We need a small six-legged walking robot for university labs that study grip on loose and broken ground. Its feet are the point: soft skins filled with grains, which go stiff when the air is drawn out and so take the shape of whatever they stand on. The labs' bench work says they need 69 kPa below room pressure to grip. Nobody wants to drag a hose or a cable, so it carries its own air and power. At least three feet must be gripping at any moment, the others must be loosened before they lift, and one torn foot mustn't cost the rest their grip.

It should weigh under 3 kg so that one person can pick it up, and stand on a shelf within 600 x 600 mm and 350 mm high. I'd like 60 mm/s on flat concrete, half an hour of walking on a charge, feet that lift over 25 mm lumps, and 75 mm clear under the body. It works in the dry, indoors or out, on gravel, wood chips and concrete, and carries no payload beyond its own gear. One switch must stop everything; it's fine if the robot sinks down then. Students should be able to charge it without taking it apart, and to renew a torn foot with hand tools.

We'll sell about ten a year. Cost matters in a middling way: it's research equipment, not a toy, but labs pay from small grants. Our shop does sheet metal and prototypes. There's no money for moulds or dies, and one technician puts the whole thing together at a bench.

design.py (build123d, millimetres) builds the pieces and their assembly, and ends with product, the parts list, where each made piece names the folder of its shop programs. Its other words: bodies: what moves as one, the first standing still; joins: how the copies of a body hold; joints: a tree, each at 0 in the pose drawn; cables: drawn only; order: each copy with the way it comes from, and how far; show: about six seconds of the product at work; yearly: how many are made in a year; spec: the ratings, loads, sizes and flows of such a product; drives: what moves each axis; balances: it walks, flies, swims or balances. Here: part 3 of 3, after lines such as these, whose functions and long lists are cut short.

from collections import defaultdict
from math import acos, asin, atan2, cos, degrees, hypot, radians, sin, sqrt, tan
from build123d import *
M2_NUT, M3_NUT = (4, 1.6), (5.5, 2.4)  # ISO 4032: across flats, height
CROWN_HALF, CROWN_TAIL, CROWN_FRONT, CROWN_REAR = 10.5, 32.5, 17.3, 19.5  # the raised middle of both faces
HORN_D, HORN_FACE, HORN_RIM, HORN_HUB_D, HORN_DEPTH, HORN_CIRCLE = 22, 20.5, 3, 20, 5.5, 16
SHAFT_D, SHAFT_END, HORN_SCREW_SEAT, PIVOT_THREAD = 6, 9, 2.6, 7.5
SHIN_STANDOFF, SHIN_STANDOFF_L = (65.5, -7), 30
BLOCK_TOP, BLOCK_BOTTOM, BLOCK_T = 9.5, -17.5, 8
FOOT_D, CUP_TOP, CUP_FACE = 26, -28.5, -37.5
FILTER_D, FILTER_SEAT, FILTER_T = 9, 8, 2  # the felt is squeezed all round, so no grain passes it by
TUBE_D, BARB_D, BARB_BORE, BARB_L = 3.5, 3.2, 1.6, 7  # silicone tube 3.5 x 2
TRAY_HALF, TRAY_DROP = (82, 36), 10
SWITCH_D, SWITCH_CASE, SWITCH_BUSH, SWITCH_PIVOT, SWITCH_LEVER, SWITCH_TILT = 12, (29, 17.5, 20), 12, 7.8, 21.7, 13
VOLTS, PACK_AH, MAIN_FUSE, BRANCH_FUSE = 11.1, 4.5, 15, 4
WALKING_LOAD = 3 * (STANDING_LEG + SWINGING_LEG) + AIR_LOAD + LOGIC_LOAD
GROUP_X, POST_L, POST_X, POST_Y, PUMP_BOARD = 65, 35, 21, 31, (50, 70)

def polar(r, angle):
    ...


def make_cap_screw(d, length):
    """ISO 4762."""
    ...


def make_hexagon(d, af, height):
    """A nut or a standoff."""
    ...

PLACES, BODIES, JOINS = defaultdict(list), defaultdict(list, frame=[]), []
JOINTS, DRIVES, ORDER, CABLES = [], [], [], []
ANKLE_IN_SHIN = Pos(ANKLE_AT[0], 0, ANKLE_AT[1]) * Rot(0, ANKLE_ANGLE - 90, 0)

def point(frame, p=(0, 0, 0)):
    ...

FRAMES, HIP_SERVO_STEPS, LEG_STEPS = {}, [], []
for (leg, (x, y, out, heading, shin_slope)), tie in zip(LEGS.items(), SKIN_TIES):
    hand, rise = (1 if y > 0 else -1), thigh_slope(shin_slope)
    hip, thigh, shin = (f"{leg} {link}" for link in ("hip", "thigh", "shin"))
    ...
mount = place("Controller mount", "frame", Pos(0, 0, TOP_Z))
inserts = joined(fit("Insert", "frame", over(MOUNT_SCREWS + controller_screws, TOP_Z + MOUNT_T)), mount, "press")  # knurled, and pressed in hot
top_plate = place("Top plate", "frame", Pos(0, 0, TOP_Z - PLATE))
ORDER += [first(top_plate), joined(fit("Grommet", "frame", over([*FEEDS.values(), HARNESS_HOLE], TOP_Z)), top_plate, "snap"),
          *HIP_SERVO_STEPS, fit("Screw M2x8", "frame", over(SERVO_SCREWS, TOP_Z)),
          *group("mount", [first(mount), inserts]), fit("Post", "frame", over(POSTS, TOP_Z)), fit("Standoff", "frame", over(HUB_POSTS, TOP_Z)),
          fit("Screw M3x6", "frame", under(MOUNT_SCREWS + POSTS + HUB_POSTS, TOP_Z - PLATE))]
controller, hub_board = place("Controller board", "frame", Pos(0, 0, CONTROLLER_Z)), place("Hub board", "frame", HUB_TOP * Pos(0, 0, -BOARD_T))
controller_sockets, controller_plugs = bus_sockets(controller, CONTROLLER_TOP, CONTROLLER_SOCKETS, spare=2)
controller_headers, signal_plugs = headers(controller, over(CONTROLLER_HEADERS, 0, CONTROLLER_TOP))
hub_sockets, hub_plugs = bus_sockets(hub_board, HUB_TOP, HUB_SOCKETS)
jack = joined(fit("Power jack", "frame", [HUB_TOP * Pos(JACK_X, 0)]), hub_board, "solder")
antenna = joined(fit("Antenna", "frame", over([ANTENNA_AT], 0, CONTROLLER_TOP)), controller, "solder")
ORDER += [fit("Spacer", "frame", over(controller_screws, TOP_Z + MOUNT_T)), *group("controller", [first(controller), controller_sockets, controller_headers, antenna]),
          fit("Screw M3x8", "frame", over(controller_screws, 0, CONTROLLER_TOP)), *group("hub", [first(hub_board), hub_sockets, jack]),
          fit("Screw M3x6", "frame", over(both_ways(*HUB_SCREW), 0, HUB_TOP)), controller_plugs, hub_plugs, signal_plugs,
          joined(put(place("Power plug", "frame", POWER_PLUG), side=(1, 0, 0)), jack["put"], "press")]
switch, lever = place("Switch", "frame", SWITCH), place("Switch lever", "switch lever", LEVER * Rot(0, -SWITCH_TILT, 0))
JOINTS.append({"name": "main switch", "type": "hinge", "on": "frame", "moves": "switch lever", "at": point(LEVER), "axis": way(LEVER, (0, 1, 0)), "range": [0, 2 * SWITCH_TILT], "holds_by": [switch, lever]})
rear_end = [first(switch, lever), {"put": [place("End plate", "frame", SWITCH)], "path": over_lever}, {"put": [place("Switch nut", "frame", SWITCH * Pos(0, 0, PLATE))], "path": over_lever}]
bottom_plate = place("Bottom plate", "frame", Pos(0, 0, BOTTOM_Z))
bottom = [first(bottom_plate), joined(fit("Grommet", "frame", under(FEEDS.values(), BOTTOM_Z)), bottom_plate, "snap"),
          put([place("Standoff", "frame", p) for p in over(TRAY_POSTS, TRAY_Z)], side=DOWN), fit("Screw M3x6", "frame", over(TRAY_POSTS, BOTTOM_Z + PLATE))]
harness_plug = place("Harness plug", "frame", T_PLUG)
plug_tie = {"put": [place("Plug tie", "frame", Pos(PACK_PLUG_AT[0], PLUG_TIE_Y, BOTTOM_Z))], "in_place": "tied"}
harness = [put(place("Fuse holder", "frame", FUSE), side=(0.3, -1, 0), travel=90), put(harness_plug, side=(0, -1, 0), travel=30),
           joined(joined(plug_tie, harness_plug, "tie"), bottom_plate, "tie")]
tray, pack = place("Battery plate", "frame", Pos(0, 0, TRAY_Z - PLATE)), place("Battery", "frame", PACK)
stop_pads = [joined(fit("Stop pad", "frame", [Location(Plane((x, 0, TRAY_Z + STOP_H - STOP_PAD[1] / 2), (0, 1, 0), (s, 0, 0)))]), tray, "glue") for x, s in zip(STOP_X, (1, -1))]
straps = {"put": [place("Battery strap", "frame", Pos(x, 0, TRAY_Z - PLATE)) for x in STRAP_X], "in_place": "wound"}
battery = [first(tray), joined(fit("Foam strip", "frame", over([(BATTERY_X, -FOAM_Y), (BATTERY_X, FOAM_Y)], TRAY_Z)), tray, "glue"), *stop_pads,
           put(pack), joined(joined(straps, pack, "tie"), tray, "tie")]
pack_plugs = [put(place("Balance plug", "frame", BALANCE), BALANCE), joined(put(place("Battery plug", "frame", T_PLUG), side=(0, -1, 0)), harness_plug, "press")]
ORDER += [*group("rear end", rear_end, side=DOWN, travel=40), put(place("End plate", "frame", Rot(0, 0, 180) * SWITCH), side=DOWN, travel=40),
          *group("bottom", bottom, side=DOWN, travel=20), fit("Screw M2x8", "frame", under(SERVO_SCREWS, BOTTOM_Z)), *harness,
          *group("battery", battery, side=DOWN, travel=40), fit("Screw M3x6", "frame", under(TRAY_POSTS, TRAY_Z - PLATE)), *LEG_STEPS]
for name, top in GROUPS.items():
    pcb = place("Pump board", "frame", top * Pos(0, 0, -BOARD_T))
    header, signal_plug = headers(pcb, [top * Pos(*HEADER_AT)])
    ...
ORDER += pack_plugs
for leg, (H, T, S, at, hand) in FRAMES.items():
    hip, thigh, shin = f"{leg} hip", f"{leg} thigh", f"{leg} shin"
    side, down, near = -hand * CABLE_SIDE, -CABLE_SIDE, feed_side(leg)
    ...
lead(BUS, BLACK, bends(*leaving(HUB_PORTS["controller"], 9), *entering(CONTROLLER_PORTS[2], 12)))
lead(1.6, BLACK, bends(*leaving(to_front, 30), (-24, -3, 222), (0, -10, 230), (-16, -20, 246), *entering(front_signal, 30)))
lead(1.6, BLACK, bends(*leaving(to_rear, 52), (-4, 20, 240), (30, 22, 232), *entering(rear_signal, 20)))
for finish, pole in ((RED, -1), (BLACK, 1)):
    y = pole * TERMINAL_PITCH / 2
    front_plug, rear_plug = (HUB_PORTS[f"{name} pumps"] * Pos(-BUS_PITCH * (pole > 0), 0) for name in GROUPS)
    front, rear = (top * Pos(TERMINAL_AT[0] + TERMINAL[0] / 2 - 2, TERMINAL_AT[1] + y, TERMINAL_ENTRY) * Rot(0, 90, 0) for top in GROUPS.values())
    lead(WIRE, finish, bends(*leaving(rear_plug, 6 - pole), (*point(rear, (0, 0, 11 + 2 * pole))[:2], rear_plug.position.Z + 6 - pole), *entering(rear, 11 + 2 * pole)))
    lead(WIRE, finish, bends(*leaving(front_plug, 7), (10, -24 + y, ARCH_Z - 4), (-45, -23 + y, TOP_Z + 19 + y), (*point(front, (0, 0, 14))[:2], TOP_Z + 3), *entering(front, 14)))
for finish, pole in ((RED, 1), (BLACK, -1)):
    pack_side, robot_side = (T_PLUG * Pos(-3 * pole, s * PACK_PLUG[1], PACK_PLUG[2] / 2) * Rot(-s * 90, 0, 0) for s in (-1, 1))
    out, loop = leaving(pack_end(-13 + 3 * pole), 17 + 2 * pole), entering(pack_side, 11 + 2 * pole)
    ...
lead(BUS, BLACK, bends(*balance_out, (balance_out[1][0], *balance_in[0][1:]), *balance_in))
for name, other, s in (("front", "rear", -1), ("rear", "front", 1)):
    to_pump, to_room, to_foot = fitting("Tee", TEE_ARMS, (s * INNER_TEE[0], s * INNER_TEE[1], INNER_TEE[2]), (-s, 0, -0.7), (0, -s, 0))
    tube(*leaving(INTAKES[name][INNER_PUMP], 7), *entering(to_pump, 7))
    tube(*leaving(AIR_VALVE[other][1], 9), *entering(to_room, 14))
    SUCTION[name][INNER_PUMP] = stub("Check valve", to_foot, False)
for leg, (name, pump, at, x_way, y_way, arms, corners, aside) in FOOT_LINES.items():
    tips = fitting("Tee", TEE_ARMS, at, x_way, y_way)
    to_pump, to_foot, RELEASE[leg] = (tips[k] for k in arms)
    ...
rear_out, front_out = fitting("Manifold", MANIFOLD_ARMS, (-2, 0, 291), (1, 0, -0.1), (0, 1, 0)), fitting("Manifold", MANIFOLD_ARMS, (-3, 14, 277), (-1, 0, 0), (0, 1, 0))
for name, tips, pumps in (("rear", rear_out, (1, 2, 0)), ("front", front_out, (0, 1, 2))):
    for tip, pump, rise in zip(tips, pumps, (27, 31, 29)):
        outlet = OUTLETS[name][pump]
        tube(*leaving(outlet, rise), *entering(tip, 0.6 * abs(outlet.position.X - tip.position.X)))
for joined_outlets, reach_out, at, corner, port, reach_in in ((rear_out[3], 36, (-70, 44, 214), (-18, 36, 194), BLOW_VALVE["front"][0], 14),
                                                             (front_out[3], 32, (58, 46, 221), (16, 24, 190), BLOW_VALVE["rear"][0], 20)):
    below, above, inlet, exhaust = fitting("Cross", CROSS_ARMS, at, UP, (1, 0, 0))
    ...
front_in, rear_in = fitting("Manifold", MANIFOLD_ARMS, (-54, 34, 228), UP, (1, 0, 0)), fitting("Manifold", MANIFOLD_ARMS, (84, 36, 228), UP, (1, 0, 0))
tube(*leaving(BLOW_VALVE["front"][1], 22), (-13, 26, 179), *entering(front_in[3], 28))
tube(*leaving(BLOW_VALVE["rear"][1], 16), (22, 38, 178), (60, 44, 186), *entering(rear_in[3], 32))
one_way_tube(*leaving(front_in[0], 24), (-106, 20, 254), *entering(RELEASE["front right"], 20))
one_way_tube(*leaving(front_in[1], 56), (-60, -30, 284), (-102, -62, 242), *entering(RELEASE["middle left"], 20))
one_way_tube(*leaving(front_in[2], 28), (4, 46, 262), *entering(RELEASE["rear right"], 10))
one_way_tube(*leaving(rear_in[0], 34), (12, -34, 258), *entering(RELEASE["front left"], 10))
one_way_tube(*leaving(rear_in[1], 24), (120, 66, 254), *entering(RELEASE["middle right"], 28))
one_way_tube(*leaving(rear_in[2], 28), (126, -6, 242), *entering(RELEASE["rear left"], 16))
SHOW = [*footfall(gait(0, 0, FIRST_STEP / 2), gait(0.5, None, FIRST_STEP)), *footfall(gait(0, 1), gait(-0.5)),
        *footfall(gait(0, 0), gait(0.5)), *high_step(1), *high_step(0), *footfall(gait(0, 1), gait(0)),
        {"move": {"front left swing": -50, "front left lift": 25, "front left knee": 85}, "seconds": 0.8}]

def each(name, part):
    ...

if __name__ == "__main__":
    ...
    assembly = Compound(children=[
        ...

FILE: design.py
        *each("Screw M3x10", make_cap_screw(3, 10)),  # Screw M3x10
        *each("Nut M2", make_hexagon(2, *M2_NUT)),  # Nut M2
        *each("Nut M3", make_hexagon(3, *M3_NUT)),  # Nut M3
    ])


def made(folder, material="aluminium 5052-H32", finish="black anodised", **more):
    return {"folder": folder, "material": material, "finish": finish, **more}


def bought(name, material, finish, grams, **more):
    return {"bought": name, "material": material, "finish": finish, "grams": grams, **more}


def tapped(d, pitch, places, z0, z1):
    return [{"male": False, "d": d, "pitch": pitch, "from": [x, y, z0], "to": [x, y, z1]} for x, y in places]


def standoff(length, material, finish, grams):
    return bought(f"hexagon standoff M3 x {length}, female-female, 5.5 across flats, {material}", material, finish, grams, threads=tapped(3, 0.5, [(0, 0)], 0, length))


SERVO = "bus servo AX-12A, 12 V, 254:1 spur gears, 1.5 N m, potentiometer and driver built in"
PUMP = "diaphragm vacuum pump, 370 motor, 12 V 0.35 A, 3 l/min, -75 kPa"
TOGGLE = "main switch, toggle lever, M12 bush with keyway, on-off, 6.3 mm tabs, 30 A at 12 V DC"
SKIN_TIE = "cable tie 2.5 x 160, nylon, 80 N"

product = {
    "name": "Hexapod robot with granular-jamming feet",
    "yearly": 10,
    "pieces": {
        "Top plate": made("top_plate"),
        "Bottom plate": made("bottom_plate"),
        "End plate": made("end_plate"),
        "Battery plate": made("battery_plate"),
        "Foam strip": made("foam_strip", "foam", "black foam"),
        "Stop pad": made("stop_pad", "foam", "black foam"),
        "Controller mount": made("controller_mount", "acetal (POM)", "black plastic"),
        "Hip fork": made("hip_fork"),
        "Thigh bracket": made("thigh_bracket"),
        "Thigh fork": made("thigh_fork"),
        "Hub": made("hub", "acetal (POM)", "black plastic"),
        "Hub washer": made("hub_washer", "PA6", "black plastic"),
        "Shin plate": made("shin_plate"),
        "Ankle": made("ankle", "PLA", "#6e6e6c plastic"),
        "Filter": made("filter", "felt", "white felt"),
        "Controller board": made("controller_board", "FR4", "#16304a plastic"),
        "Hub board": made("hub_board", "FR4", "black plastic"),
        "Pump board": made("pump_board", "FR4", "#b08a55 plastic"),
        "Motor insulator": made("motor_insulator", "ABS", "black plastic"),
        "Valve insulator": made("valve_insulator", "ABS", "black plastic"),
        "Servo case": bought(SERVO, "pa6, glass-filled", "#1b1d22 plastic", 51.5, threads=tapped(3, 0.5, [(0, 0)], -CROWN_REAR, PIVOT_THREAD - CROWN_REAR)),
        "Servo horn": bought(SERVO, "pom", "black plastic", 2.5, threads=tapped(2, 0.4, [polar(HORN_CIRCLE / 2, a) for a in (0, 90, 180, 270)], HORN_FACE, HORN_FACE - HORN_DEPTH)
                             + tapped(3, 0.5, [(0, 0)], HORN_FACE - HORN_SCREW_SEAT, HORN_FACE - HORN_SCREW_SEAT - 7)),
        "Horn screw": {"bought": "ISO7045 M3x6", "finish": "zinc steel"},
        "Skin": bought("latex balloon, round, 5 inch, dipped, 0.3 wall, neck cut off", "rubber NR", "#7d786e rubber", 0.6, flexible=True),
        "Coffee": bought("ground coffee, dried and sieved", "ground coffee", "#3b2616 plastic", 2.4),
        "Cord": bought("abrasive cord 0.76, aluminium oxide, cut to 10", "cord", "#8a5a44 plastic", 0.006),

        "White skin tie": bought(SKIN_TIE, "pa66", "#b9b8b2 plastic", 0.3, flexible=True),
        "Black skin tie": bought(SKIN_TIE + ", black", "pa66", "black plastic", 0.3, flexible=True),
        "Ankle barb": bought("barbed stem adapter, 3 mm stem, for 2 mm bore tube", "brass", "nickel plated", 0.6),
        "Pump motor": bought(PUMP, "steel", "#8d918c paint", 38),
        "Pump head": bought(PUMP, "ABS", "#a5a7a2 plastic", 9.4),
        "Pump diaphragm": bought(PUMP, "rubber EPDM", "black rubber", 0.6),
        "Pump cap": bought(PUMP, "ABS", "#cfcdc0 plastic", 2),
        "Pump tie": bought("cable tie 3.6 x 300, nylon, 180 N, black", "pa66", "black plastic", 1, flexible=True),
        "Valve": bought("miniature solenoid air valve 2/2, normally closed, for vacuum, 1.6 mm seat, 12 V 0.15 A, solder pins", "steel", "#3a4654 paint", 9),
        "Tee": bought("barbed tee for 2 mm bore tube", "PP", "#e6e4e0 plastic", 0.3),
        "Cross": bought("barbed cross for 2 mm bore tube", "PP", "#e6e4e0 plastic", 0.4),
        "Manifold": bought("barbed manifold, one to three, for 2 mm bore tube", "PP", "#e6e4e0 plastic", 0.6),
        "Check valve": bought("barbed check valve for 2 mm bore tube, silicone disc, opens at 1 kPa", "PP", "#e6e4e0 plastic", 0.4),
        "Relief valve": bought("barbed relief valve for 2 mm bore tube, spring-loaded silicone disc, opens at 8 kPa", "PP", "#e6e4e0 plastic", 0.5),
        "Grommet": bought("rubber grommet for a 16 mm hole, 16 x 12, 1.5 mm panel", "rubber", "black rubber", 1.2, flexible=True),
        "Fuse holder": bought(f"in-line fuse holder 16 A, with ceramic fuse 5 x 20, {MAIN_FUSE} A slow", "pa66", "black plastic", 4),
        "Plug tie": bought("cable tie 2.5 x 100, nylon, 80 N, black", "pa66", "black plastic", 0.2, flexible=True),
        # The hobby pack of this size is sold bare; this one is ordered with a protection board
        "Battery": bought("battery, lithium-polymer 3S, 11.1 V, 4500 mAh, with 30 A protection board and thermistor", "lithium polymer", "#4a4d4c plastic", 310),
        "Battery strap": bought("hook-and-loop strap 16 x 200", "fabric", "black fabric", 3, flexible=True),
        "Battery plug": bought("battery connector, T-plug, female, polarised, 2 terminals, 40 A", "pa66", "#7a1822 plastic", 2),
        "Harness plug": bought("battery connector, T-plug, male, polarised, 2 terminals, 40 A", "pa66", "#7a1822 plastic", 2),
        "Balance plug": bought("connector plug, polarised, 4 crimp terminals, 2.5 mm, XH pattern, 3 A", "pa66", "white plastic", 0.4),
        "Switch": bought(TOGGLE, "thermoset plastic", "black plastic", 19, threads=[{"male": True, "d": SWITCH_D, "pitch": 1, "from": [0, 0, 0.5], "to": [0, 0, SWITCH_BUSH]}]),
        "Switch lever": bought(TOGGLE, "brass", "chrome", 5.5),
        "Switch nut": bought("panel nut M12 x 1, 14 across flats", "brass", "nickel plated", 1.2, threads=tapped(SWITCH_D, 1, [(0, 0)], 0, 2.5)),
        "Power jack": bought("connector XT30PW-M, male, angled, for boards, polarised, 2 terminals and 2 retaining legs, 15 A, 30 A for a minute", "pa66", "#b8962a plastic", 1.3),
        "Power plug": bought("connector XT30U, female, polarised, 2 terminals, 15 A, 30 A for a minute", "pa66", "#b8962a plastic", 1),
        "Bus socket": bought("connector socket, shrouded, 3 tinned brass terminals, 2.5 mm, 5267 pattern, 3 A", "pa66", "white plastic", 0.3),
        "Bus plug": bought("connector plug, polarised, 3 crimp terminals, 2.5 mm, 5264 pattern, 3 A", "pa66", "#c9c7c0 plastic", 0.3),
        "Header": bought("connector, polarised pin header with friction wall, 3 terminals, 2.54 mm, KK 6410 pattern", "pa66", "black plastic", 0.4),
        "Signal plug": bought("connector plug with polarising ribs, 3 crimp terminals, 2.54 mm, KK 2695 pattern", "pa66", "black plastic", 0.5),
        "Antenna": bought("wire whip antenna, quarter wave, 2.4 GHz, insulated, solder pin", "copper", "black plastic", 0.2),
        "Terminal block": bought("terminal block, 2 poles, pcb 3.5 mm, 8 A", "pa66", "#2c5c94 plastic", 1),
        "Transistor": bought("power MOSFET IRLZ44N, TO-220", "copper", "tinned", 2),
        "Lamp": {"bought": "LED 5", "finish": "#d8c020 plastic"},
        "Post": standoff(POST_L, "brass", "#b5794a paint", 6.9),
        "Standoff": standoff(TRAY_DROP, "aluminium", "black anodised", 0.5),
        "Shin standoff": standoff(SHIN_STANDOFF_L, "aluminium", "black anodised", 1.6),
        "Spacer": bought("round spacer M3 x 3, bore 3.2, outside 6, nylon", "pa66", "black plastic", 0.07),
        "Insert": {"bought": "INSERT M3x4", "finish": "brass"},
        "Shim": bought("shim ring 3 x 6 x 0.5, steel, DIN 988", "steel", "blackened steel", 0.08),
        "Thick shim": bought("shim ring 3 x 6 x 1, steel, DIN 988", "steel", "blackened steel", 0.17),
        **{f"Screw {size}": {"bought": f"ISO4762 {size}", "finish": "blackened steel"} for size in ("M2x6", "M2x8", "M3x6", "M3x8", "M3x10")},
        "Nut M2": {"bought": "ISO4032 M2", "finish": "blackened steel"},
        "Nut M3": {"bought": "ISO4032 M3", "finish": "blackened steel"},
    },
    "bodies": dict(BODIES),
    "joins": JOINS,
    "joints": JOINTS,
    "drives": DRIVES,
    "balances": True,
    # Supply: one rail of 11.1 V from the 3S pack (4.5 Ah, 30 A), by T-plug (40 A), fuse (15 A slow), main switch (30 A) and XT30 plug (15 A, 30 A for a minute)
    #   on 16 AWG to the hub. Walking takes 6.4 A as a mean and 7 A at most (three standing legs 3.6, three swinging 1.2, pumps and valves 1.5 to 2.1, logic 0.1),
    #   so 80% of a charge lasts 34 minutes. A tripod pushed until all its lift and knee servos stall makes it 13.7 A, which the fuse carries for good;
    #   all eighteen servos stalled make it 29.8 A, for the seconds until their overload alarms shut them off.
    #   The main switch is the stop: it cuts every servo and pump, and the body sinks.
    # Hub: fifteen outlets with 3 A plugs: for each leg one to its swing servo (1.5 A at stall) and one to its lift and knee servos (3 A at stall), one to each
    #   pump board (1.35 A) and one to the controller (0.1 A). Each has a slow 4 A chip fuse, which carries 3 A for good at 60 C and guards the 22 AWG against a short.
    # Servos: each has its own driver and potentiometer and no brake, and draws 1.5 A at stall. Three-core bus cables (ground, 11.1 V, data; 22 AWG, the servos' own
    #   3 A plugs) run from the hub to each hip servo, from the hub to each lift servo, and from there to the knee servo. No plug feeds more than two servos.
    # Controller: it passes no servo current, and makes 5 V (L7805) and from it 3.3 V for the radio (0.05 A), whose RF pad feeds the whip beside it.
    # Pumps: three on each pump board (1.05 A together, IRLZ44N) with two valves (0.3 A together, IRLML0030), each set with a flyback diode; 11.1 V by a red and
    #   a black core from the hub to the board's terminal block, and two signals from the controller, through 470 ohms, by a three-core lead with keyed plugs.
    # Sensors: the servos report position, load, voltage and heat over the bus; a divider on the controller sounds the buzzer at 9.9 V.
    # Air: a foot with its tubes holds 8 cm3. A group's outlets reach the room only through their 8 kPa relief valve, so below 9 kPa no air leaves a foot
    #   through its idle pump. The tripods change with all six feet down:
    #   1. the new tripod's pumps start, and its feet reach -69 kPa in under 0.5 s, while the old tripod is still jammed;
    #   2. the old tripod's pumps stop and its two valves open. Its vacuum draws room air in through the blow valve (0.15 s); then the new group's inner pump,
    #      which the air valve feeds from the room, fills the old feet to the relief valve's 8 kPa less their check valves' 1: +7 kPa after 0.4 s;
    #   3. the valves shut, and the old tripod steps with its feet plump and loose.
    "cables": CABLES,
    "order": ORDER,
    "show": SHOW,
    "spec": {
        "grams": 2400,
        "volts": VOLTS,
        "watts": round(VOLTS * WALKING_LOAD),
        "run_hours": round(0.8 * PACK_AH / WALKING_LOAD, 2),
        "loads": [{"on": "Ankle-2", "newtons": 13, "way": [0, 0, 1]}],  # the lone middle foot of a tripod carries half the weight
        "flows": [{"of": "air", "bar": 0.69, "in": point(S * ANKLE_IN_SHIN, (0, 0, CUP_FACE + FILTER_T + 1)), "out": point(S * ANKLE_IN_SHIN, (0, 0, BLOCK_TOP + BARB_L)), "bore": 1.5}
                  for _, _, S, _, _ in FRAMES.values()],
    },
}
